We build CNC gantry routers for joinery and sign shops, and I want our own Z axis: a servo-driven slide that carries the spindle up and down, with a dust hood round the cutter. It should bolt onto the gantry as one unit. Plan on 200 a year. Travel is at least 200 mm with a 22.7 kg spindle, at 152 mm/s. It needs 1,110 N of thrust all shift long and 2,200 N at peak, and it must come back to a depth within 0.02 mm. It mustn't drop when the power goes. In a crash the tool face may see 3,200 N from the front or the side, or 147 N m of roll.

Space is tight: 650 mm along the travel and 520 mm across, not counting hood and hoses, and the spindle's mounting face no more than 130 mm off the gantry. Two people lift it on, so keep it under 32 kg. The gantry has four M6 bolts, 200 mm apart along the travel and 240 mm across. The spindle's mount takes four M8 on an 80 mm square, and its body is 100 mm across. Our cabinet drives a 216 W motor at 48 V, 5.5 A steady and 11 A peak. It also gives 24 V and 5 V, reads RS-422 position signals and has inputs for home and limit. The gantry's own cover guards whatever turns at the top.

Everything lives in wood dust. Extraction is a 100 mm duct, and somebody will pull on it with 100 N. The operator must see the cutter and change it with the hood on. We're machine builders. Our deburring tumbler takes nothing as long as 300 mm, and one fitter builds each axis at a bench, without sorting parts to fit.

The designer's answer:

The slide stands upright, with its drive at the top. I allow 8.2 kg for the carriage and 2.5 kg for the hood, so with the spindle (22.7 + 8.2 + 2.5) x 9.81 = 328 N hangs on the drive. The guides have a harder job: 3,200 N sideways at the tool face both pushes and rolls the carriage.

**An enclosed slide that uses its whole length**

The obvious layout is a plate with two bought profile rails under a bellows. But a bellows needs room to fold at both ends. I choose a closed aluminium extrusion, 225 x 75 x 490 mm, with the guides inside and two 24 mm slots for the carriage. Soft lips close the slots and part round 12 mm bosses. The 267 mm tool plate can then sweep from 0.5 to 489.5 mm along the body, which gives 222 mm of travel.

Each of two channels, 150 mm apart, holds two hardened 12 mm shafts and two steel blocks, 130 mm apart. Each block has four tracks with sixteen loaded 4 mm balls in each. The tool face is 75.7 mm above the rails, so the side load puts (3,200/4 + 3,200 x 75.7/150/2) / (32 x 0.707) = 71 N on the worst balls, if they share evenly. They won't, because the body gives and the blocks tilt. I therefore crown the tracks. I still estimate 170 N on the worst ball, against about 176 N for a dent. That is thin.

The screw runs in one of the channels, 75 mm off centre. A central screw would pull straight, but it needs a third slot and opens the middle chamber. The price is yaw: 1,110 x 0.075 = 83 N m at the rated thrust and 165 N m at peak.

Two dowels fix the nut's row of blocks to the carriage plate. The other row sits on pins with 0.15 mm of eccentricity, so one fitter with a dial gauge takes the play out without sorting parts.

The gantry's bolts are 240 mm apart and the body is only 225 mm wide, so a 254 mm adapter plate goes between, with two 8 mm dowels against thrust and side load. The plates are 6061. The 18 mm tool plate weighs 2.9 kg; in steel it would be 8.3 kg.

**Folding the drive**

A motor with brake and encoder cap is 154 + 45 + 55 = 254 mm long. In line with the screw it makes the slide at least 787 mm long, before any coupling. I fold it back beside the body on a 1:1 toothed belt. The 205 mm between shafts also leaves room for the dust collector's holder between body and motor.

The screw's lead follows from thrust and speed. A 5 mm lead gives 1.05 N m x 0.94 x 0.9 x 2π/0.005 = 1,116 N, and needs 1,824 rpm for 152 mm/s; the motor is rated for 2,000. A 10 mm lead halves the thrust, and a 4 mm one stops at 133 mm/s. Twice the current gives about 2,230 N. The belt then carries 2.1/0.0159 = 132 N of difference between its spans, so 80 N of tension in each leaves 14 N in the slack one.

A spring-applied 1 N m brake sits on the motor's rear shaft. The hanging weight asks 328 x 0.005/2π = 0.26 N m of it. The encoder's 500 lines, counted on four edges, make steps of 0.0025 mm, and a small board sends them out as RS-422 pairs.

A matched pair of angular contact bearings takes the thrust in the 25 mm drive plate; the far bearing floats. Roller switches trip 0.5 mm before each end of travel. Polyurethane sleeves round the screw touch 1.5 mm past it. With an estimated 9 J of motion and the peak thrust behind it, a 1,000 N/mm sleeve squeezes by 7 mm, and metal meets only after 7.7.

All wiring ends at the motor's cap. The far switch's leads run through the middle chamber, and none of the slide's own cables moves with the carriage.

**Catching the dust**

A 100 mm duct straight to the hood would be a stiff thing to drag up and down. Two 51 mm hoses bend more easily. They run from the hood to a fixed collector, which takes the duct. The hood clamps round the spindle body and rides with it; until a spindle is fitted it hangs on its hoses. It has brushes and skirts on three sides, and its back is open for the operator.

The collector stands on a 6 mm steel holder. A 100 N pull near the duct's end bends its 23 mm neck with 100 x 164 / (23 x 6²/6) = 119 MPa. The neck sits to one side, which adds about 10 MPa; S235 takes that.

**Making 200 a year**

The section is extruded in 6063. It strays by up to 0.6 mm a side, so the base and rail grooves carry stock. The base is milled flat first, and from it all four grooves in one set-up. The groove's lips are then rolled over the rails. The rails stand 4.9 mm out of each end, and two of them locate the end plates. The blocks are milled from 16MnCr5, case hardened and ground; their rail slots are open along the flank, so a form wheel reaches the tracks. The return caps, 1,600 a year, are moulded in acetal. The collector and the encoder cap are moulded too, with draft, since their ducts and ribs suit a mould. Plates and clamp are milled, round parts turned, sheet parts cut by laser. The hood's plate and long skirt are 302 and 304 mm, too long for the tumbler, so the mill breaks their edges.

Screw and nut, bearings, motor, brake, encoder, belt, pulleys, switches, seals, brushes and hoses are bought.

Rails go in first, then the screw with its two blocks, the other two blocks, the lips, and the end plates with their switches. Carriage, tool and adapter plates follow, then the bracket with the collector's holder, motor and belt, and last the rest of the extraction. For service, four side plugs uncover the blocks' grease nipples at the ends of travel. The nut's own nipple appears 10 mm short of the drive end.

**Against the brief**

The model that follows doesn't yet have the counterbalance, the moved brake or the 21-tooth pulley that I ask for below; it can't be released until all three are settled and the buyer has answered on the mark in the guides.

- Travel: met, 222 mm.
- Speed: met, 152 mm/s within the motor's rated speed.
- Rated thrust: met going down, where the weight adds to the 1,116 N at the nut. Missed going up: 328 N of it lifts the weight, so about 790 N reaches the tool. A counterbalance must carry those 328 N, so that the drive's 1,116 N serves both ways. That leaves only 6 N for the drag of wipers and lips, which will take more, so the screw's pulley must go from 20 teeth to 21: 1,116 x 21/20 = 1,172 N, at 1,915 rpm. Whether the 62 N then left is enough is to be tested at the tool; the counterbalance's place, its mass and how evenly it pulls have to be worked out. The life of screw and guides under that load all shift long is to be tested.
- Peak thrust: missed. Going up, the weight takes 328 N of the drive's 2,230 N. And if the tool hits something solid at the middle of the plate, the yaw puts an estimated 267 N on one ball and leaves a mark about 0.001 mm deep. The counterbalance gives back the 328 N, but only 2,230 - 2,200 = 30 N is then left for drag. The 21-tooth pulley makes that about 140 N, and the peak at the tool is to be tested too; the mark is a question to the buyer: is it acceptable after such a hit, or should the screw move to the middle, at the price of a third slot?
- 3,200 N and 147 N m: to be tested, given the thin margin on the balls.
- Holding 22.7 kg without power: met while the belt is whole, with nearly four times the torque needed, but missed if it breaks. The brake acts through the belt, so the carriage then falls. The brake must move to the screw's upper end, where 650 - 570 = 80 mm is left for it, its mount and a cover against the dust; how the mount reaches round the belt, and how the brake's leads get there, have to be worked out. If the belt breaks while the brake is open, the counterbalance carries the weight.
- 0.02 mm repeatability: to be tested; the belt lies between encoder and screw.
- Size: met as drawn, 570 mm along and 468 mm across, with the tool face 114 mm off the gantry. The moved brake and the counterbalance must stay within 650 and 520 mm.
- Mass: 26 to 28 kg by estimate, to be weighed. That is without the counterbalance, for which less than 4 kg is left.
- Gantry bolts: met, with four M6 threads 200 mm apart along and 240 mm across, on a flat gantry face. Above the adapter, its 10 mm of thickness leaves a gap between body and gantry. The 4.5 mm switch cable runs there, at least 2 mm clear of the gantry, and the wire connector sits on top of the drive plate. Between drive plate and gantry the 13 mm thick connector would stand 3 mm proud, and a cable across the adapter's corner would need a relief in the gantry too.
- Spindle mount and cabinet supplies: the motor keeps to 48 V, 5.5 A and 11 A at peak; the 0.39 A at 24 V and 0.15 A at 5 V are to be checked against the cabinet. The mount is met, with four M8 threads on an 80 mm square. The lower hose crosses above the spindle, though, so a long spindle may touch it at the top of the travel; that is to be tested, and so is the hoses' reach at the bottom.
- Duct pull: met in the holder; the moulded collector is to be tested.
- Dust: to be tested, also inside the slide, since the lips gape a little before and behind each boss. The open back lets some escape, and air slows to under half its speed from the two 45 mm spigots to the duct.
- Seeing the cutter: the back is open for 76 - 22 = 54 mm under its bar. Whether the operator sees the cutter from his place, and can change it there, depends on how far the spindle's nose reaches down, so both are to be tested.
- Tumbler: met, as the longest piece that goes in is the 292.5 mm motor bracket, under 300 mm.
- One fitter, no sorting: a trial build must show that the pins' 0.15 mm covers the spread of the parts.

design.py (build123d, millimetres) builds the pieces and their assembly, and ends with product, the parts list, where each made piece names the folder of its shop programs. Its other words: bodies: what moves as one, the first standing still; joins: how the copies of a body hold; joints: a tree, each at 0 in the pose drawn; couples: gears, screws, belts and cables; followers: pushed along until they touch; cables: drawn only; order: each copy with the way it comes from, and how far; show: about six seconds of the product at work; stands: false if it is held, hung or bolted down; mounted: what a wall, door or bench holds; bends: pressed aside as the other moves; part_of: the larger machine; yearly: how many are made in a year; spec: the ratings, loads, sizes and flows of such a product; drives: what moves each axis; tools: tool points with their payload; unit: two parts of one bought reducer or screw. Part 1 of 4:

FILE: design.py
"""Ball screw Z slide, 225 x 75 mm section, with a folded DC servo drive, a dust shoe and its hoses."""
import math
from functools import cache

from build123d import *


# ---------------------------------------------------------------- sizes
# The slide stands on a narrow side. x runs along it toward the drive, y rises from its T-slot base, z runs across it.
PITCH = {2: 0.4, 3: 0.5, 4: 0.7, 5: 0.8, 6: 1, 8: 1.25}  # metric coarse
CORE = {2: 1.6, 3: 2.5, 4: 3.3, 5: 4.2, 6: 5, 8: 6.8}  # tap drills
CLEAR = {3: 3.4, 4: 4.5, 5: 5.5, 6: 6.6}  # clearance holes
SINK = {3: 6, 4: 8, 5: 9.5, 6: 11}  # counterbores
BLIND = {3: 7.5, 4: 10, 5: 12}  # depths of blind threads
EDGE, BREAK = 0.5, 0.3  # edge breaks and lead-ins; the lighter break of inner faces and counterbores
CORNER_R = 1  # the upright corners of plates
DRAFT, SHUT_OFF = 0.6, 4  # degrees, on the mouldings, and where the halves of a mould shut on each other

# Body
BODY_L, BODY_W, BODY_H, BODY_CHAMFER = 490, 225, 75, 4
LINE = 75  # the two guide lines, from the middle
SCREW_H = 49  # the ball screw above the base
RAIL_OUT = 5  # the rails stand out of the body, and are the dowels of both end plates
RAIL_L, FIT_L = BODY_L + 2 * RAIL_OUT - 0.2, BODY_L - 0.4  # the end plates stop the rails; lips and strips have room
RAIL_D, RAIL_OFF, RAIL_H, RAIL_CHAMFER = 12, 26, 28, 1  # rails beside each guide line
GROOVE_W, GROOVE_SPAN, GROOVE_MOUTH = RAIL_D + 0.02, 2 * RAIL_OFF + RAIL_D, 24.2  # each rail lies on the floor of a milled groove
BASE_STOCK, GROOVE_STOCK = 0.8, 1.2  # the base, the grooves and their mouths are milled; the extrusion strays by 0.6 a side
LIP_GRIP, FURROW_R = 0.02, 0.3  # a roller then turns the groove's lips over the rail
T_SLOT_PITCH, T_SLOTS, T_SLOT_LIP = 50, 5, 3
T_SLOT = [(4, -2), (4, T_SLOT_LIP), (7, T_SLOT_LIP), (7, 7.2), (3.5, 10.7)]  # half of a slot 8 groove, for M6 nuts
SIDE_SLOT = [(1, 61.5), (-2, 61.5), (-2, 60), (-5.5, 60), (-5.5, 69.5), (-2, 69.5), (-2, 68), (1, 68)]  # from the side face
CHANNEL = [(15, 4.5), (15, 8.4), (20.3, 13.7), (32, 13.7), (32, 18), (GROOVE_MOUTH - GROOVE_STOCK, 19), (GROOVE_MOUTH - GROOVE_STOCK, 37),
           (33.5, 38), (33.5, 71), (20, 71), (20, 67.5), (12, 67.5), (12, 76)]  # half of a guide channel as extruded
MIDDLE = [(4.7, 13.7), (10, 8.4), (10, 4), (37.5, 4), (37.5, 71)]  # half of the middle chamber
PORTS = [(37, 69, 215), (37, 6, 145), (LINE, 12.4, 90), (105.5, 54.2, 200)]  # screw ports: across, height, way of the slit
PORT_BOSS, PORT_SLIT, PORT_THREAD = 11, 2.2, 15
NOTCH_X, NOTCH_LOW, NOTCH_SIZE, NOTCH_DEPTH = 39.5, 39.5, 10, 5  # in both ends of an inner wall: the far switch's leads lie in the middle chamber
MOUTH_LOW, MOUTH_H = 17.2, 20  # the room that is kept for the blocks' waists
STRIP_W, STRIP_T, STRIP_PLAY, STRIP_RECESS = 19.1, 1, 0.4, 1.4  # with its glue, a strip stays below the base
SEAL_OFF, SEAL_H, SEAL_BEAD, SEAL_RAMP = 15, 71.3, 3, 18
SIDE_LINES, TOP_LINES = (24, SCREW_H), (-12.5, 12.5)  # fine marking grooves
PLUG_X, PLUG_D, PLUG_DEPTH = (70, 420), 13, 14
TIE_BASE_X, TIE_BASE_H, TIE_BASE_TURN = 224, 39, 38

# Travel
TRAVEL = BODY_L - 268
CARRIAGE_X = 301
LIFT_RANGE = [(BODY_L - TRAVEL) / 2 - CARRIAGE_X, (BODY_L + TRAVEL) / 2 - CARRIAGE_X]

# End plates
DRIVE_T, DRIVE_H, FAR_T, COVER_T = 25, 79.5, 15, 3
END_CHAMFER = 2  # on the drive plate's base edge, and round the cover
RAIL_SEAT, RAIL_ROOM = RAIL_D + 0.03, RAIL_D + 0.5  # the two rails beside the screw locate a plate, the other two have room
RAIL_SEAT_DEPTH = RAIL_OUT + 0.6  # a plate seats on the body, never on the rails' ends
MOTOR_SQUARE = 47.2
LEAD_HOLE_D, LEAD_HOLE_OFF, LEAD_HOLE_H = 10, 18, 15
GROMMET_BORE = 4  # it grips the grey cable
DRIVE_SINK, FAR_SINK = 7, 6.5
BEARING_BORE, BEARING_D, BEARING_W, BEARING_RING = 10, 26, 8, 15.1  # 6000 and 7000
SHOULDER_T, SHOULDER_BORE = 2, 21  # behind the bearings, where the buffers land
RING_D, RING_PITCH, RING_T, RING_NOSE, RING_NOSE_D, RING_BORE = 30, 1, 5, 2, 25.5, 21
RING_THREAD, RING_ROOM = RING_T - EDGE, RING_T + RING_NOSE
RELIEF_D, RELIEF_W = RING_D + 0.4, 4  # the ring's thread runs out into a groove, so that its nose always seats
RING_PIN_D, RING_PIN_R, RING_PIN_DEPTH = 2, 12.5, 3
# The buffers are sleeves round the screw, met 1.5 mm past the travel. At 1000 N/mm, 9 J and 2200 N of thrust squeeze one by 7 mm; metal would meet after 7.7.
BUFFER_D, BUFFER_BORE, BUFFER_L, BUFFER_SPIGOT = 28, 17.5, 35, 6
COVER_SINK = 6.8  # for ISO 10642 M3
COVER_SCREWS = [(side * 95, h) for side in (1, -1) for h in (12, 66)]

# Bearing blocks. They tilt a little under load; their tracks are crowned almost to the middle, so that the end balls don't dent the rails.
BLOCK_PITCH, BLOCK_L = 130, 65
BLOCK_FOOT, BLOCK_WAIST, BLOCK_TOP, BLOCK_W, BLOCK_NECK = 18.5, 37.5, 66.5, 47.2, 18  # the inner flank steps back to the neck, past the switches
BOSS_L, BOSS_W, BOSS_H, BOSS_NOSE, BOSS_TIP = 88, 12, 77.7, 8, 4
BLOCK_SCREW_PITCH, BLOCK_THREAD, DOWEL_D, DOWEL_DEPTH = 50, 8, 6, 6
DOWEL_L, ADAPTER_DOWEL_L = 12, 14  # a block's dowel ends below the carriage plate's face
BALL_D, TRACK_D, RETURN_D, TURN_R, ROW_BALLS, BALL_PLAY = 4, 4.2, 4.3, 4.25, 16, 0.005
TRACK_EASE = [(0.25, 0), (0.035, 1.5), (0.02, 5.5), (0.009, 12.5), (0.003, 21), (0, 29)]  # a track is flared, then crowned: how much deeper, how far from its end
SLOT_FLOOR, SLOT_CLEAR, RETURN_MOUTH, ROOT_R = 18.9, 0.1, 4.7, 1  # the slot for a rail lays its two tracks open to the grinding wheel
ECCENTRIC, ECCENTRIC_D, ECCENTRIC_NECK, ECCENTRIC_SLOT = 0.15, DOWEL_D - 0.01, (5, 2), (1, 1.2)  # the pins that take the play out of the guides
NUT_D, NUT_L, BLOCK_BORE, NUT_GREASE_Z, NUT_SCREW_Z = 28, 50, RING_BORE, 9, 18
NIPPLE_D, NIPPLE_L, NIPPLE_THREAD, GREASE_D = 5, 3.5, 4.4, 3
GALLERY, GALLERY_PLUG, GREASE_H = (-17.5, 40.5), 6.2, 27  # the grease runs through the block to both its ends
GREASE_W, GREASE_DEEP, GREASE_THROTTLE = 1.5, 1.5, 0.4  # and there along a groove, with a shallow outlet to each circuit

# Return caps and wipers
CAP_T, CAP_WALL, CAP_GAP, CAP_SCOOP, CAP_PLAY, GUIDE_L = 8.5, 2.5, 0.3, 16, 0.2, 16.9
CAP_SCREW, CAP_HOLE, CAP_PIN, CAP_PIN_D, CAP_PIN_L = (6.3, 31), 3.2, (6.3, 22.5), 3, 2.5
CAP_PAD_W, CAP_PAD_H, CAP_LIP_D, CAP_LIP_H = 19, 27.5, 2.6, 3.8  # the pad bears the wiper plate; a notch blunts each lip that picks the balls up
CAP_POCKETS = [(0, 23.3, 16, 6, 2.5), (0, 30.2, 6, 2.4, 2.5), (13.9, RAIL_H, 8, 4.2, 3.7), (-13.9, RAIL_H, 8, 4.2, 3.7)]  # middle, width, height, floor
CAM_OFF, CAM_W, CAM_LOW, CAM_H, CAM_DWELL, CAM_RAMP, CAM_SLOPE = 25.5, 5, 39.5, 44, 9.5, 6, 30  # the dwell outlasts the buffer's stroke
WIPER_T, WIPER_ROOM, WIPER_GRIP, WIPER_PLATE_T, WIPER_PLATE_GAP = 3, 2.6, 0.3, 1, 1

# Ball screw
SCREW_D, LEAD, SCREW_COLLAR, SHAFT_D, SHAFT_OUT = 16, 5, 14, 8, 27
SPACER_D, SPACER_BORE, SPACER_L, LOCK_NUT_T = 14, 10.1, 5, 8
SPACER_RIM, SPACER_NOSE = RING_BORE - 0.5, 1.2  # its rim turns in the lock ring as a gap seal

# Plates
CARRIAGE_L, CARRIAGE_W, CARRIAGE_T, CARRIAGE_SINK = 255, 220, 8, 4
CARRIAGE_THREADS = ([(x, side * 100) for x in (-120, -71.5, 3.5, 103.5, 120) for side in (1, -1)]
                    + [(x, side * 50) for x in (-118.5, -18.5, 81.5) for side in (1, -1)] + [(-120, 0), (120, 0)])
TOOL_DOWELS = [(-120, -LINE), (120, LINE)]
DOWEL_SLOT_L, DOWEL_SLOT_W = 8, DOWEL_D + 0.02  # the first dowel places the tool plate, the second stands in a slot and only squares it
TOOL_L, TOOL_T, TOOL_SINK = 267, 18, 10
TOOL_SCREWS = [(x, side * 100) for x in (-120, 3.5, 120) for side in (1, -1)]
SPINDLE_THREADS = [(x, side * 40) for x in (-95, -15) for side in (1, -1)]  # M8
ADAPTER_L, ADAPTER_W, ADAPTER_T, ADAPTER_X, ADAPTER_SINK = 245, 254, 10, 286.5, 5
ADAPTER_SCREWS = [(x, side * 2 * T_SLOT_PITCH) for x in (-113, 87) for side in (1, -1)]
ADAPTER_THREADS = [(x, side * 120) for x in (-88, 112) for side in (1, -1)]
ADAPTER_DOWELS, ADAPTER_DOWEL_D, ADAPTER_DOWEL_DEPTH = [(-113, 21), (87, -21)], 8, 7  # they take side load and thrust into the base
BASE_HOLE_D, BASE_T = ADAPTER_DOWEL_D + 0.03, 4
MID_Z = ADAPTER_W / 2
SCREW_Z = MID_Z + LINE

# Belt drive: HTD 5M, tightened to 80 N a span. The belt runs open; guarding it is left to the router.
BELT_PITCH, BELT_W, BELT_TEETH, PULLEY_TEETH = 5, 15, 102, 20
BELT_CENTRES = (BELT_TEETH - PULLEY_TEETH) * BELT_PITCH / 2
PULLEY_OD, PULLEY_FACE, PULLEY_FLANGE_D, PULLEY_FLANGE_T, PULLEY_HUB_D, PULLEY_HUB_L = 30.69, 17, 36, 1.5, 23, 8
BRACKET_T, BRACKET_W, BRACKET_R, BRACKET_FOOT, BRACKET_CORNER = 10, 98, 54.5, 33, (20, 30)
BRACKET_BORE, BELT_SLACK, BELT_TAKE_UP = 38, 2.5, 1.5  # the motor slides down by the one and up by the other
BRACKET_KEY_D = 8  # a key reaches the home switch's screws
BRACKET_X = BODY_L + DRIVE_T
PULLEY_X = BRACKET_X + 8.5  # the set screws stand clear of the bracket

# Motor
FLANGE_D, FLANGE_T, FLANGE_BOLT_R, FLANGE_BOLT_TURN, FLANGE_SINK = 107, 10, 47.5, 30, 5.5
MOTOR_D, BARREL_L, BRUSH_HOUSING_L, MOTOR_PILOT, MOTOR_BOLT_R = 78, 124, 30, 32, 28
MOTOR_BORE, ARMATURE_D, ARMATURE_L, ARMATURE_SLOTS, COMMUTATOR_D = 71, 52, 80, 12, 24
BARREL_BORE, AIR_GAP = 66, 0.6  # the barrel carries the magnets' flux
TOOTH_W, TOOTH_ROOT_R, TOOTH_TIP, TOOTH_FILLET = 3.2, 12.5, 1.5, 1.2  # the armature's teeth
MOTOR_SHAFT_D = BEARING_BORE  # no shoulder outside the front bearing
BRUSH_Z, BRUSH_TURN, BRUSH_CAP_D = -136, 200, 18
MOTOR_X = BRACKET_X - FLANGE_T
MOTOR_L = BARREL_L + BRUSH_HOUSING_L
SPIGOT_L = 2  # the pilots of brush housing and brake housing
HOUSING_L, HOUSING_WALL, HOUSING_BORE, HOUSING_SCREW_R, HOUSING_SINK = 45, 7, 12, 32, 6
HOUSING_SCREW_ANGLES, LEAD_ANGLE, LEAD_R, LEAD_D = (60, 180, 300), 240, 31, 7
BRAKE_D, BRAKE_L, BRAKE_SCREW_R = 56, 32, 24
ENCODER_D, ENCODER_L, ENCODER_SCREW_R, ENCODER_ANGLES = 36, 15, 23, (90, 270)
STANDOFF_L, STANDOFF_R, STANDOFF_ANGLES, BOARD_D, BOARD_T = 20, 23, (0, 120, 240), 54, 1.6
BOARD_INLET, BOARD_OUTLET = (-15, 0), (0, -16)  # the headers for the encoder's lead and for the socket's
HOOD_D, HOOD_L, HOOD_WALL, HOOD_SCREW_R, HOOD_SCREW_ANGLES = 70, 55, 2.5, 29.5, (150, 330)
HOOD_PILOT = HOOD_D - 2 * HOOD_WALL - 0.4
HOOD_STEP, HOOD_LID = 0.4, 2.5
SOCKET_SIZE, SOCKET_AT, SOCKET_OUT, CONTACT_PITCH = (24, 15), (7, 2), 20, 4.2  # 15 ways, for the cabinet's cable
SWITCH_SOCKET_SIZE, SWITCH_SOCKET_AT, SWITCH_SOCKET_OUT, SWITCH_CONTACT_PITCH = (19, 8), (-10, 17.5), 8, 5  # 3 ways, for the switches' cable
SOCKET_IN, PLUG_OUT = 8, 27
HOUSING_Z = -MOTOR_L - HOUSING_L  # along the motor, from its front face
ENCODER_Z = HOUSING_Z - SPIGOT_L

# Switches
SWITCH_L, SWITCH_H, SWITCH_T, SWITCH_BELOW, SWITCH_PITCH, SWITCH_HOLE = 19.8, 10.2, 6.4, 2.9, 9.5, 2.35  # the case, about its two holes
SWITCH_HX, SWITCH_HY, SWITCH_REACH, SWITCH_LIFT, SWITCH_WIDE, SWITCH_ROLLER, SWITCH_RISE = -8.6, 7.6, 16, 12.5, 3.6, 4.8, 3.4  # the lever, from its hinge
SWITCH_PX, SWITCH_PD = -2.5, 2  # the plunger
SWITCH_TX, SWITCH_TERM_W, SWITCH_TERM_L, SWITCH_TERM_T, SWITCH_EYE = [-8, 0.8, 8], 3.2, 6.4, 0.5, 1.6  # the solder tags
SWITCH_PRESSED = 14.4  # on the cam's dwell the roller stands midway between its trip (14.78) and its stop (13.96)
SWITCH_X, SWITCH_Y, SWITCH_OFF = 33.2, CAM_H + SWITCH_PRESSED, CAM_OFF + SWITCH_T / 2  # each trips 0.5 mm before the travel ends
ARM_T, ARM_BEND, ARM_FOOT, ARM_SCREW_OFF, ARM_SCREW_H = 2, 2, 17.5, 21.5, (52, 63)
ARM_ROOT, ARM_TIP, ARM_END = (48, 67), (54, 63), 43
ARM_HOLE, ARM_SINK_D, ARM_GRIP = 4.5, 9.5, 10.5  # the bracket's screws come from outside, and set it by 0.75 mm each way in the finished slide

# Collector
HOLDER_T, HOLDER_BEND = 6, 6
HOLDER_BOLTS = [(45, 270), (45, 343)]  # y, z
HOLDER_NECK, SHELF_R, SHELF_HOLE = (116, 139), 52, 4
HOLDER_LEG = [(139, 345), (100, 362), (68, 349), (30, 349), (20, 339), (20, 243), (80, 243), (80, 308), (90, 318), (110, 318)]  # y, z
COLLECTOR_AT = (474, 178, 302)
COLLECTOR_D, COLLECTOR_H, DUCT_D, DUCT_L, COLLECTOR_WALL, COLLECTOR_FLOOR = 103, 119, 100.5, 47, 2.2, 3.5  # for 100 mm duct
COLLECTOR_SCREW_R, COLLECTOR_SCREW_ANGLES = 40, (80, 135, 270)
COLLECTOR_RIM = 1
SPIGOT_ROOT_R, STUB_ROOT_R, BOSS_ROOT_R, THROAT_R = 1.8, 1, 0.6, 2.5  # the roots of spigots and bosses are rounded, and so are the throats in the floor
OUTLET_OFF, OUTLET_L = 18, 68
STUB_R, STUB_ANGLE, STUB_D, STUB_L, STUB_CAP_D, STUB_CAP_L = 30, 195, 28, 26, 34, 20  # a spare inlet with a white cap
SHELF_LOBE = 28
BRANCH_H, COLLECTOR_TURN, BRANCH_SEAT, BRANCH_END = 52, -34, 75, 103
HOSE_BORE, HOSE_D, HOSE_ROOT, HOSE_PITCH, SPIGOT_BORE = 50.8, 58, 53, 6.5, 45  # 2 inch extraction hose
BAND_W, BAND_T, BAND_AT = 12, 0.7, (10, 42)  # the collector's two clamps, from their hoses' ends

# Dust shoe: x along it, z up the spindle, the plate's top on z = 0. Its back is open, so that the cutter can be seen and changed.
SHOE_AT, SHOE_TURN = (-135, 104.5, 175.5), (-16.2, 54.9, 29.2)
SHOE_L, SHOE_W, SHOE_T, SKIRT_T, SKIRT_H, END_SKIRT_H, SKIRT_NOTCH = 305, 128, 6, 1.5, 31, 35, (12, 17)
BAR_W, BAR_H, BRUSH_BACK_T, BRUSH_TIP, END_BRUSH_L = 8, 16, 1.5, 76, 108
BAR_INSET = SKIRT_T + BRUSH_BACK_T + BAR_W / 2
BAR_X, BAR_Y, BAR_Z = SHOE_L / 2 - BAR_INSET, SHOE_W / 2 - BAR_INSET, -SHOE_T - BAR_H / 2
LONG_BAR_L, END_BAR_L = 2 * BAR_X - BAR_W, 2 * BAR_Y + BAR_W
LONG_BAR_SCREWS, END_BAR_SCREWS = (-127, -77.5, 77.5, 127), (-BAR_Y, 0, BAR_Y)
SKIRT_SCREWS, END_SKIRT_SCREWS = (-136.5, -45.5, 45.5, 136.5), (-38, 38)
SPINDLE_D, SHOE_HOLE, CLAMP_L, CLAMP_W, CLAMP_H, CLAMP_PINCH = 100, 102, 138, 126, 38, 0.25  # for a 100 mm spindle body
CLAMP_SCREWS, CLAMP_SINK = [(side * 56.5, z) for side in (1, -1) for z in (10, 28)], 39
CLAMP_FEET, CLAMP_FOOT_SINK = [(36.5, 50), (36.5, -50)], 9
SPIGOT_X, SPIGOT_FLANGE, SPIGOT_BODY, SPIGOT_TOP, SPIGOT_PILOT = 111, (61, 6), (55, 17), 45, 52
SHOE_PORT = SPIGOT_PILOT + 0.2  # with room for the glue
HOSE_1_WAY = [(-110, 95, 327), (-71, 113, 365), (-36, 142, 392), (-1, 178, 408), (38, 214, 411), (82, 243, 403), (134, 265, 390),
              (193, 278, 373), (247, 281, 358), (302, 272, 353), (355, 253, 353)]
# The lower hose passes round the end and the side of the spindle's room
HOSE_2_WAY = [(489, 178, 185), (478, 178, 140), (467, 179, 97), (440, 181, 56), (385, 182, 36), (290, 182, 33), (190, 182, 34), (125, 178, 46), (80, 169, 78), (40, 159, 111), (0, 150, 123)]

TOP, BOTTOM = (Align.CENTER, Align.CENTER, Align.MAX), (Align.CENTER, Align.CENTER, Align.MIN)


# ---------------------------------------------------------------- features that many pieces share
def polar(radius, angle):
    return radius * math.cos(math.radians(angle)), radius * math.sin(math.radians(angle))


def both_sides(half):
    """A closed outline from its right half."""
    return half + [(-x, y) for x, y in reversed(half)]


def outline(points, radius=0):
    """A face from corner points, its corners rounded."""
    with BuildSketch() as shape:
        Polygon(*points, align=None)
        if radius:
            fillet(shape.vertices(), radius)
    return shape.sketch


def bore(d, depth):
    """A hole down from each current location."""
    Cylinder(d / 2, depth, align=TOP, mode=Mode.SUBTRACT)


def tapped(d, depth=None):
    """A blind thread, drilled three pitches deeper."""
    depth = depth or BLIND[d]
    bore(d, depth)
    bore(CORE[d], depth + 3 * PITCH[d])


def sunk(d, sink, through):
    """A counterbored clearance hole."""
    bore(SINK[d], sink)
    bore(CLEAR[d], through)


def drafted(d, length, angle=DRAFT):
    """The diameter that is left after that length of draft."""
    return d - 2 * length * math.tan(math.radians(angle))


def seat(d, depth):
    """A bore with a lead-in."""
    bore(d, depth)
    Cone(d / 2, d / 2 + EDGE, EDGE, align=TOP, mode=Mode.SUBTRACT)


def broken_rim(d):
    """Takes the edge off a hole's mouth."""
    Cone(d / 2, d / 2 + BREAK, BREAK, align=TOP, mode=Mode.SUBTRACT)


def on_top(points, z):
    return [(x, y, z) for x, y in points]


def from_below(points, z):
    return [Location((x, y, z), (180, 0, 0)) for x, y in points]


def facing(point, way):
    """A location at the point, its z along the way."""
    return Location(Plane(origin=point, z_dir=way))


def turned(*points):
    """Revolves an outline of (radius, z) about z."""
    with BuildSketch(Plane.XZ) as half:
        Polygon(*points, align=None)
    revolve(half.sketch, Axis.Z)


def ring(outside, inside, z0, z1):
    turned((inside / 2, z0), (outside / 2, z0), (outside / 2, z1), (inside / 2, z1))


# ---------------------------------------------------------------- body and end plates: x across, y above the base, z along the slide
PORT_POINTS = [(side * x, h) for x, h, _ in PORTS for side in (1, -1)]
FAR_PORT_POINTS = PORT_POINTS[4:]  # the far plate takes no thrust, and has four screws
OPEN_PORTS = list(zip(PORT_POINTS[2:4] + PORT_POINTS[6:], [(0, -1), (0, -1), (1, 0), (-1, 0)]))  # counterbores that open to the base and the sides
SCREW_POINTS = [(-LINE, SCREW_H), (LINE, SCREW_H)]  # the first carries the screw, the second is spare
MOTOR_POINTS = [(x + i * MOTOR_SQUARE / 2, h + j * MOTOR_SQUARE / 2) for x, h in SCREW_POINTS for i in (1, -1) for j in (1, -1)]
LEAD_POINTS = [(x + side * LEAD_HOLE_OFF, LEAD_HOLE_H) for x, _ in SCREW_POINTS for side in (1, -1)]
RAIL_POINTS = [(line + side * RAIL_OFF, RAIL_H) for line in (-LINE, LINE) for side in (1, -1)]
BASE_DOWEL_POINTS = [(-y, 0, ADAPTER_X + x) for x, y in ADAPTER_DOWELS]
HOME_ARM_POINTS = [(-LINE + ARM_SCREW_OFF, h) for h in ARM_SCREW_H]
LIMIT_ARM_POINTS = [(LINE - ARM_SCREW_OFF, h) for h in ARM_SCREW_H]


def end_outline(height):
    with BuildSketch() as shape:
        Rectangle(BODY_W, height, align=(Align.CENTER, Align.MIN))
        chamfer(shape.vertices(), BODY_CHAMFER)
    return shape.sketch


@cache
def extruded_section():
    """With stock on the base, in the rails' grooves and on their mouths."""
    foot = BODY_W / 2 - BODY_CHAMFER
    with BuildSketch() as section:
        add(end_outline(BODY_H))
        Polygon(*both_sides([(foot - BASE_STOCK, -BASE_STOCK), (foot, 0)]), align=None)
        with Locations((LINE, 0), (-LINE, 0)):
            add(outline(both_sides(CHANNEL), 0.8), mode=Mode.SUBTRACT)
        add(outline(both_sides(MIDDLE), 0.8), mode=Mode.SUBTRACT)
        with Locations(*[(side * (BODY_W / 2 - 5.5), 63.5) for side in (1, -1)]):  # walls behind the side slots
            Rectangle(6, 17)
        with Locations(*PORT_POINTS):
            Circle(PORT_BOSS / 2)
        with Locations((LINE, 7), (-LINE, 7)):  # stems of the two free-standing ports
            Rectangle(5, 7)
        with Locations(*PORT_POINTS):
            Circle(CORE[6] / 2, mode=Mode.SUBTRACT)
        with Locations(*[Location((side * x, h), 90 + side * (way - 90)) for x, h, way in PORTS for side in (1, -1)]):
            Rectangle(PORT_BOSS / 2 + 0.5, PORT_SLIT, align=(Align.MIN, Align.CENTER), mode=Mode.SUBTRACT)
        with GridLocations(T_SLOT_PITCH, 0, T_SLOTS, 1):
            add(outline(both_sides(T_SLOT), 0.5), mode=Mode.SUBTRACT)
        for side in (1, -1):
            add(outline([(side * (BODY_W / 2 + x), h) for x, h in SIDE_SLOT], 0.5), mode=Mode.SUBTRACT)
        with Locations((LINE, 0), (-LINE, 0)):
            with Locations((0, MOUTH_LOW)):  # the free-standing ports are flat on top
                Rectangle(PORT_BOSS, 1, align=(Align.CENTER, Align.MIN), mode=Mode.SUBTRACT)
            with Locations((0, RAIL_H)):
                Rectangle(GROOVE_SPAN - 2 * GROOVE_STOCK, GROOVE_W - 2 * GROOVE_STOCK, mode=Mode.SUBTRACT)
            with Locations((SEAL_OFF, SEAL_H), (-SEAL_OFF, SEAL_H)):
                Circle(SEAL_BEAD / 2, mode=Mode.SUBTRACT)
            with Locations((0, SEAL_H)):
                Rectangle(2 * SEAL_OFF, 1.6, mode=Mode.SUBTRACT)
        with Locations(*[(side * BODY_W / 2, h) for side in (1, -1) for h in SIDE_LINES], *[(x, BODY_H) for x in TOP_LINES]):
            Circle(0.4, mode=Mode.SUBTRACT)
    return section.sketch


@cache
def body_section():
    """As milled, with the rails' grooves open."""
    with BuildSketch() as section:
        add(extruded_section())
        Rectangle(BODY_W, 2 * BASE_STOCK, align=(Align.CENTER, Align.MAX), mode=Mode.SUBTRACT)
        with Locations((LINE, 0), (-LINE, 0)):
            Rectangle(STRIP_W + STRIP_PLAY, 2 * STRIP_RECESS, mode=Mode.SUBTRACT)
            with Locations((0, RAIL_H)):
                Rectangle(GROOVE_SPAN, GROOVE_W, mode=Mode.SUBTRACT)
                Rectangle(2 * GROOVE_MOUTH, MOUTH_H, mode=Mode.SUBTRACT)
    return section.sketch


def drilled_body(section):
    with BuildPart() as body:
        extrude(section, BODY_L, dir=(0, 0, 1))
        with Locations(*[facing(point, (0, -1, 0)) for point in BASE_DOWEL_POINTS]):
            seat(BASE_HOLE_D, BASE_T + 1)
        with Locations(*on_top(PORT_POINTS, BODY_L), *from_below(FAR_PORT_POINTS, 0)):
            bore(6, PORT_THREAD)
        with Locations(*[facing((side * BODY_W / 2, SCREW_H, z), (side, 0, 0)) for side in (1, -1) for z in PLUG_X]):
            bore(PLUG_D, PLUG_DEPTH)  # at each end of the travel two blocks have their grease nipples here
        with Locations(facing((-BODY_W / 2, TIE_BASE_H, TIE_BASE_X), (-1, 0, 0))):
            tapped(3)
        with Locations(*[(NOTCH_X, NOTCH_LOW + NOTCH_SIZE / 2, z) for z in (0, BODY_L)]):
            Box(NOTCH_SIZE, NOTCH_SIZE, 2 * NOTCH_DEPTH, mode=Mode.SUBTRACT)
    return body.part


def make_body():
    with BuildSketch() as section:
        add(body_section())
        with Locations((LINE, RAIL_H), (-LINE, RAIL_H)):  # the lips as rolled, and the roller's furrows
            with GridLocations(RAIL_OFF + GROOVE_MOUTH, 0, 2, 1):
                Rectangle(RAIL_OFF - GROOVE_MOUTH, GROOVE_W)
            with GridLocations(2 * RAIL_OFF, 0, 2, 1):
                Circle(RAIL_D / 2 - LIP_GRIP, mode=Mode.SUBTRACT)
            with GridLocations(2 * GROOVE_MOUTH, RAIL_D + 2, 2, 2):
                Circle(FURROW_R, mode=Mode.SUBTRACT)
    return drilled_body(section.sketch)


def make_rail():
    with BuildPart() as rail:  # hardened and ground shaft, 12 h6
        Cylinder(RAIL_D / 2, RAIL_L, align=BOTTOM)
        chamfer(rail.edges().filter_by(GeomType.CIRCLE), RAIL_CHAMFER)
    return rail.part


def seal_lip(side):
    """A lip on its bead, as fitted: it parts round the two blocks and closes behind them."""
    shut = [(0, 0.6), (4, 0.6), (SEAL_OFF, 0.2), (SEAL_OFF, -0.8), (4.2, -0.6), (0, -0.6)]
    parted = [(0, 0.6), (4, 0.6), (SEAL_OFF - BOSS_W / 2 - 0.05, -3.7), (SEAL_OFF - BOSS_W / 2 - 0.75, -4.5), (3.6, -0.6), (0, -0.6)]
    wave = [(-SEAL_RAMP - BOSS_L / 2, shut), (BOSS_NOSE - BOSS_L / 2, parted), (BOSS_L / 2 - BOSS_NOSE, parted), (BOSS_L / 2 + SEAL_RAMP, shut)]
    stations = [(0.2, shut), *[(CARRIAGE_X + k * BLOCK_PITCH / 2 + z, shape) for k in (-1, 1) for z, shape in wave], (BODY_L - 0.2, shut)]
    with BuildPart() as lip:
        for z, shape in stations:
            with BuildSketch(Plane.XY.offset(z)):
                Polygon(*[(-side * x, y) for x, y in shape], align=None)
        loft(ruled=True)
        with Locations((0, 0, BODY_L / 2)):
            Cylinder(SEAL_BEAD / 2 - 0.1, FIT_L)
    return lip.part


def make_lower_seal_lip():
    return seal_lip(1)


def make_upper_seal_lip():
    return seal_lip(-1)


def make_cover_strip():
    with BuildPart() as strip:
        Box(FIT_L, STRIP_W, STRIP_T, align=BOTTOM)
    return strip.part


def ring_seat(d, depth):
    """A seat behind the thread for a lock ring and the thread's relief."""
    bore(RING_D, RING_THREAD)
    with Locations((0, 0, -RING_THREAD)):
        bore(RELIEF_D, RELIEF_W)
    with Locations((0, 0, -RING_THREAD - RELIEF_W)):
        seat(d, depth - RING_THREAD - RELIEF_W)


def rail_seats(face):
    """On the inner face of an end plate, which face() finds."""
    for d, points in ((RAIL_SEAT, RAIL_POINTS[:2]), (RAIL_ROOM, RAIL_POINTS[2:])):
        with Locations(*face(points, 0)):
            seat(d, RAIL_SEAT_DEPTH)


def arm_holes(thickness):
    bore(ARM_SINK_D, thickness - ARM_GRIP)
    bore(ARM_HOLE, thickness)


def make_drive_plate():
    half = BODY_W / 2
    with BuildPart() as plate:
        extrude(end_outline(DRIVE_H), DRIVE_T)
        chamfer(plate.faces().sort_by(Axis.Z)[-1].edges(), EDGE)
        with BuildSketch(Plane.YZ):  # its top slopes down to the body, and its base edge is chamfered
            Polygon((BODY_H, 0), (DRIVE_H, 0), (DRIVE_H, DRIVE_H - BODY_H), align=None)
            Polygon((0, DRIVE_T - END_CHAMFER), (END_CHAMFER, DRIVE_T), (0, DRIVE_T), align=None)
        extrude(amount=BODY_W, both=True, mode=Mode.SUBTRACT)
        with BuildSketch(Plane.XZ):  # so are its sides
            Polygon((half, DRIVE_T - BODY_CHAMFER), (half, DRIVE_T), (half - BODY_CHAMFER, DRIVE_T), align=None)
            mirror(about=Plane.YZ)
        extrude(amount=DRIVE_H, both=True, mode=Mode.SUBTRACT)
        with Locations(*on_top(PORT_POINTS, DRIVE_T)):
            sunk(6, DRIVE_SINK, DRIVE_T)
        with Locations(*[(x + dx * SINK[6] / 2, h + dh * SINK[6] / 2, DRIVE_T) for (x, h), (dx, dh) in OPEN_PORTS]):
            Box(SINK[6], SINK[6], DRIVE_SINK, align=TOP, mode=Mode.SUBTRACT)
        with Locations(*on_top(SCREW_POINTS, DRIVE_T)):
            ring_seat(BEARING_D, DRIVE_T - SHOULDER_T)
            bore(SHOULDER_BORE, DRIVE_T)
        with Locations(*on_top(MOTOR_POINTS, DRIVE_T)):
            tapped(5)
        with Locations(*on_top(LEAD_POINTS, DRIVE_T)):
            bore(LEAD_HOLE_D, DRIVE_T)
        with Locations(*on_top(HOME_ARM_POINTS, DRIVE_T)):
            arm_holes(DRIVE_T)
        rail_seats(from_below)
    return plate.part


def make_far_plate():
    with BuildPart() as plate:  # its inner face is on z = 0
        extrude(end_outline(BODY_H), -FAR_T)
        with Locations(*from_below(FAR_PORT_POINTS, -FAR_T)):
            sunk(6, FAR_SINK, FAR_T)
        with Locations(*from_below(SCREW_POINTS[:1], -FAR_T)):
            seat(BEARING_D, FAR_T - SHOULDER_T)
            bore(SHOULDER_BORE, FAR_T)
        with Locations(*from_below(COVER_SCREWS, -FAR_T)):
            tapped(3)
        with Locations(*from_below(LIMIT_ARM_POINTS, -FAR_T)):
            arm_holes(FAR_T)
        rail_seats(on_top)
    return plate.part


def make_end_cover():
    with BuildPart() as cover:  # keeps dust from the floating bearing
        extrude(end_outline(BODY_H), COVER_T)
        chamfer(cover.faces().sort_by(Axis.Z)[0].edges(), END_CHAMFER)
        with Locations(*from_below(COVER_SCREWS, 0)):
            CounterSinkHole(CLEAR[3] / 2, COVER_SINK / 2, COVER_T, counter_sink_angle=90)
    return cover.part


def make_lock_ring():
    with BuildPart() as lock:  # M30 x 1; clamps the thrust bearings, and the ball nut in its block
        turned((RING_BORE / 2, 0), (RING_D / 2 - EDGE, 0), (RING_D / 2, -EDGE), (RING_D / 2, EDGE - RING_T), (RING_D / 2 - EDGE, -RING_T),
               (RING_NOSE_D / 2, -RING_T), (RING_NOSE_D / 2, -RING_T - RING_NOSE), (RING_BORE / 2, -RING_T - RING_NOSE))
        with PolarLocations(RING_PIN_R, 2):  # for a pin spanner
            bore(RING_PIN_D, RING_PIN_DEPTH)
    return lock.part


def make_spacer():
    with BuildPart() as spacer:
        ring(SPACER_D, SPACER_BORE, 0, SPACER_NOSE)
        ring(SPACER_RIM, SPACER_BORE, SPACER_NOSE, SPACER_L)
    return spacer.part


# ---------------------------------------------------------------- bearing blocks: x from the guide line toward the middle, y above the base, z along the slide
def contacts(distance):
    """The four points at that distance from the rails' axes, on the lines of contact."""
    x, h = polar(distance, 45)
    return [(side * (RAIL_OFF - x), RAIL_H + way * h) for side in (1, -1) for way in (1, -1)]


ROW_POINTS = contacts((RAIL_D + BALL_D) / 2 + BALL_PLAY)
TRACK_POINTS = contacts(RAIL_D / 2 + BALL_D + 2 * BALL_PLAY - TRACK_D / 2)
TURN_POINTS = [(x - math.copysign(TURN_R, x), h) for x, h in ROW_POINTS]
RETURN_POINTS = [(x - math.copysign(2 * TURN_R, x), h) for x, h in ROW_POINTS]
CAP_SCREW_POINTS, CAP_PIN_POINTS = both_sides([CAP_SCREW]), both_sides([CAP_PIN])
GUIDE_PLACES = [Location((x, RAIL_H, 0), (90, 0, 0)) for x, _ in TURN_POINTS[::2]]
TRACK_X, TRACK_RISE = TRACK_POINTS[0][0], TRACK_POINTS[0][1] - RAIL_H
SLOT_W = 2 * (TRACK_RISE + SLOT_CLEAR) + TRACK_D
TRACK = [(TRACK_D / 2 + deeper, way * (BLOCK_L / 2 - along)) for way in (-1, 1) for deeper, along in TRACK_EASE[::-way]]
WEB_X, RETURN_X = TURN_POINTS[0][0], RETURN_POINTS[0][0]
GREASE_WAY = [GALLERY, (-WEB_X, BLOCK_WAIST), (-WEB_X, GREASE_H), (RETURN_X, GREASE_H)]  # between the tracks and the return holes it runs under a turn guide
GREASE_OUTLETS = [RETURN_POINTS[:2], RETURN_POINTS[2:]]
BLOCK_ENDS = [Plane.XY.offset(side * BLOCK_L / 2) for side in (1, -1)]
BOSS = both_sides([(BOSS_TIP / 2, -BOSS_L / 2), (BOSS_W / 2, BOSS_NOSE - BOSS_L / 2), (BOSS_W / 2, BOSS_L / 2 - BOSS_NOSE), (BOSS_TIP / 2, BOSS_L / 2)])
NUT_SEAT, FLANK_WALL = RING_ROOM + NUT_L, (BLOCK_W - NUT_D) / 2
GALLERY_TOP = facing((GALLERY[0], BLOCK_TOP, 0), (0, 1, 0))
GALLERY_DROP = BLOCK_TOP - GALLERY[1] + GREASE_D / 2


def on_flank(z):
    """On a block's outer flank, at the height of the body's side holes."""
    return facing((-BLOCK_W / 2, SCREW_H, z), (-1, 0, 0))


def grooves(ways):
    """Grease grooves along rows of points."""
    with BuildSketch() as shape:
        for points in ways:
            for a, b in zip(points, points[1:]):
                SlotCenterPoint((Vector(a) + Vector(b)) / 2, b, GREASE_W)
    return shape.sketch


@cache
def make_bearing_block():
    half = BLOCK_W / 2
    with BuildPart() as track:
        turned((0, -BLOCK_L / 2), *TRACK, (0, BLOCK_L / 2))
    with BuildPart() as block:
        with BuildSketch() as section:
            Polygon((-half, BLOCK_FOOT), (half, BLOCK_FOOT), (half, BLOCK_WAIST), (BLOCK_NECK, BLOCK_WAIST), (BLOCK_NECK, BLOCK_TOP), (-half, BLOCK_TOP), align=None)
            fillet(section.vertices().sort_by_distance((BLOCK_NECK, BLOCK_WAIST))[0], ROOT_R)
            with Locations((half, RAIL_H), (-half, RAIL_H)):  # a slot for each rail, deeper between its tracks
                Rectangle(2 * (half - TRACK_X), SLOT_W, mode=Mode.SUBTRACT)
                Rectangle(2 * (half - SLOT_FLOOR), 2 * TRACK_RISE, mode=Mode.SUBTRACT)
        extrude(amount=BLOCK_L / 2, both=True)
        with BuildSketch(Plane.XZ.offset(-BOSS_H)):  # the boss is pointed, to part the seal lips
            Polygon(*BOSS, align=None)
        extrude(amount=BOSS_H - BLOCK_TOP, dir=(0, -1, 0))
        with Locations(*TRACK_POINTS):
            add(track.part, mode=Mode.SUBTRACT)
        with Locations((0, SCREW_H, BLOCK_L / 2), *from_below([(0, SCREW_H)], -BLOCK_L / 2)):
            seat(BLOCK_BORE, BLOCK_L / 2)
        with Locations(*on_top(RETURN_POINTS, BLOCK_L / 2), *from_below(RETURN_POINTS, -BLOCK_L / 2)):
            CounterSinkHole(RETURN_D / 2, RETURN_MOUTH / 2, BLOCK_L / 2, counter_sink_angle=90)
        with Locations(*on_top(CAP_SCREW_POINTS, BLOCK_L / 2), *from_below(CAP_SCREW_POINTS, -BLOCK_L / 2)):
            tapped(3)
        with Locations(*on_top(CAP_PIN_POINTS, BLOCK_L / 2), *from_below(CAP_PIN_POINTS, -BLOCK_L / 2)):
            bore(CAP_PIN_D, CAP_PIN_L + 1)
        with Locations(*[facing((0, BOSS_H, side * BLOCK_SCREW_PITCH / 2), (0, 1, 0)) for side in (1, -1)]):
            tapped(6, BLOCK_THREAD)
        with Locations(facing((0, BOSS_H, 0), (0, 1, 0))):
            seat(DOWEL_D, DOWEL_DEPTH)
            bore(DOWEL_D - 0.2, DOWEL_DEPTH + 2)
        # The grease's way: nipple, drop, gallery, and a groove in each end to the four return holes
        with Locations(on_flank(0)):
            tapped(NIPPLE_D, NIPPLE_THREAD)
        with Locations(GALLERY_TOP):
            bore(4, GALLERY_PLUG)
            bore(CORE[4], GALLERY_DROP)
        with Locations((*GALLERY, BLOCK_L / 2)):
            bore(GREASE_D, BLOCK_L)
        for ways, depth in (([GREASE_WAY], GREASE_DEEP), (GREASE_OUTLETS, GREASE_THROTTLE)):
            with BuildSketch(*BLOCK_ENDS):
                add(grooves(ways))
            extrude(amount=depth, both=True, mode=Mode.SUBTRACT)
    return block.part


def make_nut_block():
    with BuildPart() as block:  # a bearing block with the seat, the nipple and the set screw of the ball nut
        add(make_bearing_block())
        with Locations((0, SCREW_H, BLOCK_L / 2)):
            ring_seat(NUT_D, NUT_SEAT)
        with Locations(on_flank(NUT_GREASE_Z)):
            bore(NIPPLE_D, NIPPLE_THREAD)
            bore(CORE[NIPPLE_D], FLANK_WALL + 1)
        with Locations(on_flank(NUT_SCREW_Z)):
            bore(4, FLANK_WALL + 1)
    return block.part


def make_eccentric_pin():
    (neck_d, neck_l), (slot_w, slot_depth), top = ECCENTRIC_NECK, ECCENTRIC_SLOT, CARRIAGE_T - EDGE
    with BuildPart() as pin:  # its head turns in the carriage plate, its foot in a block; z = 0 between the two
        with Locations((0, 0, neck_l / 2)):
            Cylinder(ECCENTRIC_D / 2, top - neck_l / 2, align=BOTTOM)
        with Locations((ECCENTRIC, 0, -neck_l / 2)):
            Cylinder(ECCENTRIC_D / 2, DOWEL_DEPTH - neck_l / 2, align=TOP)
        chamfer([face.edge() for face in pin.faces().filter_by(Plane.XY).sort_by(Axis.Z)[::3]], EDGE)
        Cylinder(neck_d / 2, neck_l)
        with Locations((0, 0, top)):
            Box(DOWEL_D, slot_w, slot_depth, align=TOP, mode=Mode.SUBTRACT)
    return pin.part


def cap_rooms():
    """The rooms in which the four circuits turn round, the seats of the two guides, and the screws' holes."""
    with BuildPart() as turn:
        Torus(TURN_R, RETURN_D / 2, rotation=(90, 0, 0))
        Cylinder(TURN_R, RETURN_D, rotation=(90, 0, 0))
    with BuildPart() as bed:
        Cylinder(TURN_R - RETURN_D / 2, GUIDE_L + CAP_PLAY)
    with BuildPart() as hole:
        Cone(drafted(CAP_HOLE, -CAP_T - WIPER_ROOM) / 2, CAP_HOLE / 2, CAP_T + WIPER_ROOM, align=BOTTOM)
    with BuildPart() as notch:
        Cone(CAP_LIP_D / 2, drafted(CAP_LIP_D, CAP_LIP_H, SHUT_OFF) / 2, CAP_LIP_H, align=BOTTOM)
    return [*[Pos(x, h) * turn.part for x, h in TURN_POINTS], *[place * bed.part for place in GUIDE_PLACES], *[Pos(x, h) * hole.part for x, h in CAP_SCREW_POINTS],
            *[Pos(x, h) * notch.part for x, h in contacts(RAIL_D / 2 + CAP_GAP + 0.3)]]


def cap_outline(rail_gap):
    """The block's waist, scooped out for the rails and round the screw."""
    with BuildSketch() as shape:
        Polygon(*both_sides([(BLOCK_W / 2, BLOCK_FOOT), (BLOCK_W / 2, BLOCK_WAIST)]), align=None)
        with Locations((RAIL_OFF, RAIL_H), (-RAIL_OFF, RAIL_H)):
            Circle(RAIL_D / 2 + rail_gap, mode=Mode.SUBTRACT)
        with Locations((0, SCREW_H)):
            Circle(CAP_SCOOP, mode=Mode.SUBTRACT)
    return shape.sketch

def make_return_cap():
    lean, fall = math.tan(math.radians(DRAFT)), CAM_RAMP * math.tan(math.radians(CAM_SLOPE))
    with BuildPart() as cap:
        extrude(cap_outline(CAP_GAP), CAP_T, dir=(0, 0, 1), taper=DRAFT)
        with BuildSketch(Plane.XY.offset(CAP_T)):  # the pad sets the wiper's squeeze
            with Locations((0, CAP_PAD_H)):
                Rectangle(CAP_PAD_W, BLOCK_WAIST - CAP_PAD_H, align=(Align.CENTER, Align.MIN))
            with Locations((0, SCREW_H)):
                Circle(CAP_SCOOP + CAP_PLAY, mode=Mode.SUBTRACT)
        extrude(amount=WIPER_ROOM, taper=DRAFT)
        with BuildSketch():  # the ears cover the grease gallery and carry the cams
            Polygon(*both_sides([(BLOCK_W / 2, BLOCK_WAIST - 1), (BLOCK_W / 2, CAM_H)]), align=None)
            with Locations((0, SCREW_H)):
                Circle(CAP_SCOOP, mode=Mode.SUBTRACT)
        extrude(amount=CAP_WALL, dir=(0, 0, 1), taper=DRAFT)
        for side in (1, -1):
            for z, drop in ((0, 0), (CAM_DWELL, 0), (CAM_DWELL + CAM_RAMP, fall)):
                with BuildSketch(Plane.XY.offset(z)):
                    with Locations((side * CAM_OFF, CAM_LOW + lean * z)):
                        Rectangle(CAM_W - 2 * lean * z, CAM_H - CAM_LOW - drop - 2 * lean * z, align=(Align.CENTER, Align.MIN))
            loft(ruled=True)
        for x, h, wide, high, floor in CAP_POCKETS:
            with BuildSketch(Plane.XY.offset(floor)):
                with Locations((x, h)):
                    RectangleRounded(wide, high, 1)
            extrude(amount=CAP_T + WIPER_ROOM, taper=-DRAFT, mode=Mode.SUBTRACT)
        with Locations(*CAP_PIN_POINTS):  # two pins line the turns up with the tracks
            Cylinder(CAP_PIN_D / 2 - 0.05, CAP_PIN_L, align=TOP)
        chamfer(cap.edges().group_by(Axis.Z)[0], 0.3)
        add(cap_rooms(), mode=Mode.SUBTRACT)
    return cap.part


def make_rail_wiper():
    with BuildPart() as wiper:  # oiled felt, drawn before it is squeezed
        with BuildSketch():
            add(cap_outline(-WIPER_GRIP))
            with Locations((0, CAP_PAD_H - CAP_PLAY)):
                Rectangle(CAP_PAD_W + 2 * CAP_PLAY, BLOCK_WAIST, align=(Align.CENTER, Align.MIN), mode=Mode.SUBTRACT)
        extrude(amount=WIPER_T, dir=(0, 0, 1))
    return wiper.part


def make_wiper_plate():
    with BuildPart() as plate:
        extrude(cap_outline(WIPER_PLATE_GAP), WIPER_PLATE_T, dir=(0, 0, 1))
        with Locations(*on_top(CAP_SCREW_POINTS, WIPER_PLATE_T)):
            bore(CAP_HOLE, WIPER_PLATE_T)
    return plate.part


def make_turn_guide():
    with BuildPart() as guide:  # half round; the balls of two circuits turn about it
        with BuildSketch():
            Circle(TURN_R - RETURN_D / 2)
            Rectangle(2 * TURN_R, TURN_R, align=(Align.CENTER, Align.MAX), mode=Mode.SUBTRACT)
        extrude(amount=GUIDE_L / 2, both=True)
    return guide.part


def make_ball_rows():
    with BuildPart() as balls:  # the loaded and the returning rows of one block
        with Locations(*[(x, h, (k - (ROW_BALLS - 1) / 2) * BLOCK_L / ROW_BALLS) for x, h in ROW_POINTS + RETURN_POINTS for k in range(ROW_BALLS)]):
            Sphere(BALL_D / 2)
    return balls.part


def make_ball_turns():
    with BuildPart() as balls:  # those on their way round in one return cap
        with Locations(*[(x + dx, h, dz) for x, h in TURN_POINTS for dx, dz in (polar(TURN_R, angle) for angle in (30, 90, 150))]):
            Sphere(BALL_D / 2)
    return balls.part


# ---------------------------------------------------------------- ball screw: z as the body's
THRUST_Z = BODY_L + SHOULDER_T
LOCK_NUT_Z = THRUST_Z + 2 * BEARING_W + SPACER_L
FLOAT_Z = -SHOULDER_T - 1 - BEARING_W
FLAT_DEPTH = 0.5


def make_ball_screw():
    end, thread_end = BODY_L + DRIVE_T + SHAFT_OUT, LOCK_NUT_Z + LOCK_NUT_T + 1
    journal, collar = BEARING_BORE / 2, SCREW_COLLAR / 2
    with BuildPart() as screw:
        turned((0, FLOAT_Z - 3), (journal - EDGE, FLOAT_Z - 3), (journal, FLOAT_Z - 3 + EDGE), (journal, FLOAT_Z - 1.1), (4.8, FLOAT_Z - 1.1), (4.8, FLOAT_Z),
               (journal, FLOAT_Z), (journal, FLOAT_Z + BEARING_W), (collar, FLOAT_Z + BEARING_W), (collar, 2), (SCREW_D / 2, 3), (SCREW_D / 2, BODY_L - 3),
               (collar, BODY_L - 2), (collar, THRUST_Z), (journal, THRUST_Z), (journal, thread_end - EDGE), (journal - EDGE, thread_end),
               (SHAFT_D / 2, thread_end), (SHAFT_D / 2, end - EDGE), (SHAFT_D / 2 - EDGE, end), (0, end))
        with Locations((SHAFT_D - FLAT_DEPTH, 0, end)):  # flat for the pulley's set screw
            Box(SHAFT_D, SHAFT_D, end - thread_end - 1, align=TOP, mode=Mode.SUBTRACT)
    return screw.part


def make_ball_nut():
    with BuildPart() as nut:
        ring(NUT_D - 0.02, SCREW_D + 0.1, 0, NUT_L)
        chamfer(nut.edges().filter_by(GeomType.CIRCLE).group_by(SortBy.RADIUS)[-1], EDGE)
        with Locations((0, 0, 0), (0, 0, NUT_L)):  # seats of the wipers
            Cylinder(SCREW_D / 2 + 2, 4, mode=Mode.SUBTRACT)
        with Locations((-NUT_D / 2, 0, NUT_SEAT - BLOCK_L / 2 + NUT_SCREW_Z)):  # keyway for the set screw
            Box(3, 4.1, 8, mode=Mode.SUBTRACT)
        with Locations(facing((-NUT_D / 2, 0, NUT_SEAT - BLOCK_L / 2 + NUT_GREASE_Z), (-1, 0, 0))):
            bore(GREASE_D, NUT_D / 2)
    return nut.part


def make_nut_wiper():
    with BuildPart() as wiper:
        ring(SCREW_D + 4, SCREW_D + 0.1, 0, 2)
    return wiper.part


def make_inner_ring():
    with BuildPart() as inner:
        ring(BEARING_RING, BEARING_BORE, 0, BEARING_W)
    return inner.part


def make_outer_ring():
    with BuildPart() as outer:
        ring(BEARING_D, BEARING_RING + 0.6, 0, BEARING_W)
        chamfer(outer.edges().filter_by(GeomType.CIRCLE).group_by(SortBy.RADIUS)[-1], 0.3)
    return outer.part


def make_thrust_outer_ring():
    with BuildPart() as outer:  # with a lip seal on each side
        add(make_outer_ring())
        for z in (0.4, BEARING_W - 1):
            ring(BEARING_RING + 1, BEARING_RING + 0.04, z, z + 0.6)
        with Locations((0, 0, 0), (0, 0, BEARING_W)):
            Cylinder(SHOULDER_BORE / 2, 0.8, mode=Mode.SUBTRACT)
    return outer.part


def make_circlip():
    with BuildPart() as clip:  # DIN 471, 10 x 1
        with BuildSketch():
            with Locations((0, 0.36)):
                Circle(6.2)
            with Locations((-2.7, -5.4), (2.7, -5.4)):
                Rectangle(3, 4)
            Circle(4.8, mode=Mode.SUBTRACT)
            Rectangle(2.4, 10, align=(Align.CENTER, Align.MAX), mode=Mode.SUBTRACT)
            with Locations((-2.7, -6), (2.7, -6)):
                Circle(0.75, mode=Mode.SUBTRACT)
        extrude(amount=1)
    return clip.part


# ---------------------------------------------------------------- plates: x along the slide, z out from the body
BLOCK_POINTS = [(i * BLOCK_PITCH / 2, j * LINE) for j in (-1, 1) for i in (1, -1)]  # the first carries the nut
BLOCK_SCREW_POINTS = [(x + side * BLOCK_SCREW_PITCH / 2, y) for x, y in BLOCK_POINTS for side in (1, -1)]


def plate_outline(length, width):
    with BuildSketch() as shape:
        RectangleRounded(length, width, CORNER_R)
    return shape.sketch


def plate_blank(length, width, thickness):
    with BuildPart() as blank:
        extrude(plate_outline(length, width), thickness)
        chamfer(blank.faces().sort_by(Axis.Z)[-1].edges(), EDGE)
        chamfer(blank.faces().sort_by(Axis.Z)[0].edges(), BREAK)
    return blank.part


def dowel_slot():
    """It points at the first dowel, and takes up the error in their distance."""
    first, second = (Vector(point) for point in TOOL_DOWELS)
    with BuildSketch() as slot:
        SlotCenterPoint(second, second + (second - first).normalized() * (DOWEL_SLOT_L - DOWEL_SLOT_W) / 2, DOWEL_SLOT_W)
    return slot.sketch


def make_carriage_plate():
    with BuildPart() as plate:
        add(plate_blank(CARRIAGE_L, CARRIAGE_W, CARRIAGE_T))
        with Locations(*on_top(BLOCK_SCREW_POINTS, CARRIAGE_T)):
            sunk(6, CARRIAGE_SINK, CARRIAGE_T)
        with Locations(*on_top(BLOCK_POINTS + TOOL_DOWELS, CARRIAGE_T)):
            seat(DOWEL_D, CARRIAGE_T)
        with Locations(*on_top(CARRIAGE_THREADS, CARRIAGE_T)):
            bore(6, CARRIAGE_T)
    return plate.part


def make_tool_plate():
    with BuildPart() as plate:
        add(plate_blank(TOOL_L, CARRIAGE_W, TOOL_T))
        with Locations(*on_top(TOOL_SCREWS, TOOL_T)):
            sunk(6, TOOL_SINK, TOOL_T)
            broken_rim(SINK[6])
        with Locations(*on_top(TOOL_DOWELS[:1], TOOL_T), *from_below(TOOL_DOWELS[:1], 0)):
            seat(DOWEL_D, TOOL_T / 2)
        extrude(dowel_slot(), TOOL_T, mode=Mode.SUBTRACT)
        chamfer(plate.edges(Select.LAST).filter_by(Plane.XY), EDGE)
        with Locations(*on_top(SPINDLE_THREADS, TOOL_T)):
            bore(8, TOOL_T)
    return plate.part


def make_adapter_plate():
    with BuildPart() as plate:  # bolts the slide to the router's gantry
        add(plate_blank(ADAPTER_L, ADAPTER_W, ADAPTER_T))
        with Locations(*on_top(ADAPTER_SCREWS, ADAPTER_T)):
            sunk(6, ADAPTER_SINK, ADAPTER_T)
            broken_rim(SINK[6])
        with Locations(*on_top(ADAPTER_THREADS, ADAPTER_T)):
            seat(6, ADAPTER_T)
        with Locations(*from_below(ADAPTER_DOWELS, 0)):
            seat(ADAPTER_DOWEL_D, ADAPTER_DOWEL_DEPTH)
            bore(ADAPTER_DOWEL_D - 0.2, ADAPTER_DOWEL_DEPTH + 0.6)
    return plate.part


def make_t_nut():
    with BuildPart() as nut:  # slot 8, M6
        with BuildSketch(Plane.YZ.offset(-8)):
            Polygon(*both_sides([(4.35, -6.4), (6.75, -4), (6.75, 0), (3.9, 0), (3.9, 1.2)]), align=None)
        extrude(amount=22, dir=(1, 0, 0))
        with Locations((11.65, 0, -5.95)):  # the sprung ball that keeps it in place
            Sphere(1.75)
        Cylinder(3, 20, mode=Mode.SUBTRACT)
    return nut.part


# ---------------------------------------------------------------- belt drive: x above the base, y up toward the motor, z along the slide
BRACKET_SCREW_POINTS = [(i * MOTOR_SQUARE / 2, j * MOTOR_SQUARE / 2) for i in (1, -1) for j in (1, -1)]
FLANGE_BOLT_POINTS = [polar(FLANGE_BOLT_R, FLANGE_BOLT_TURN + 90 * k) for k in range(4)]
MOTOR_SCREW_POINTS = [polar(MOTOR_BOLT_R, 45 + 90 * k) for k in range(4)]
HOLDER_BOLT_POINTS = [(y - SCREW_H, z - SCREW_Z) for y, z in HOLDER_BOLTS]
BRACKET_KEY_POINTS = [(h - SCREW_H, -ARM_SCREW_OFF) for h in ARM_SCREW_H]
BRACKET_NOTCH, BRACKET_NOTCH_D = (LEAD_HOLE_H - SCREW_H, -LEAD_HOLE_OFF), 14
SLOT_SHIFT, SLOT_TRAVEL = (BELT_TAKE_UP - BELT_SLACK) / 2, BELT_TAKE_UP + BELT_SLACK


@cache
def bracket_outline():
    half, (across, up) = BRACKET_W / 2, BRACKET_CORNER
    with BuildSketch() as shape:
        Polygon(*both_sides([(half - across, -BRACKET_FOOT), (half, up - BRACKET_FOOT), (half, BELT_CENTRES)]), align=None)
        with Locations((0, BELT_CENTRES)):
            Circle(BRACKET_R)
        fillet([v for v in shape.vertices() if abs(abs(v.X) - half) < 0.01 and BELT_CENTRES / 2 < v.Y < BELT_CENTRES], 20)
    return shape.sketch
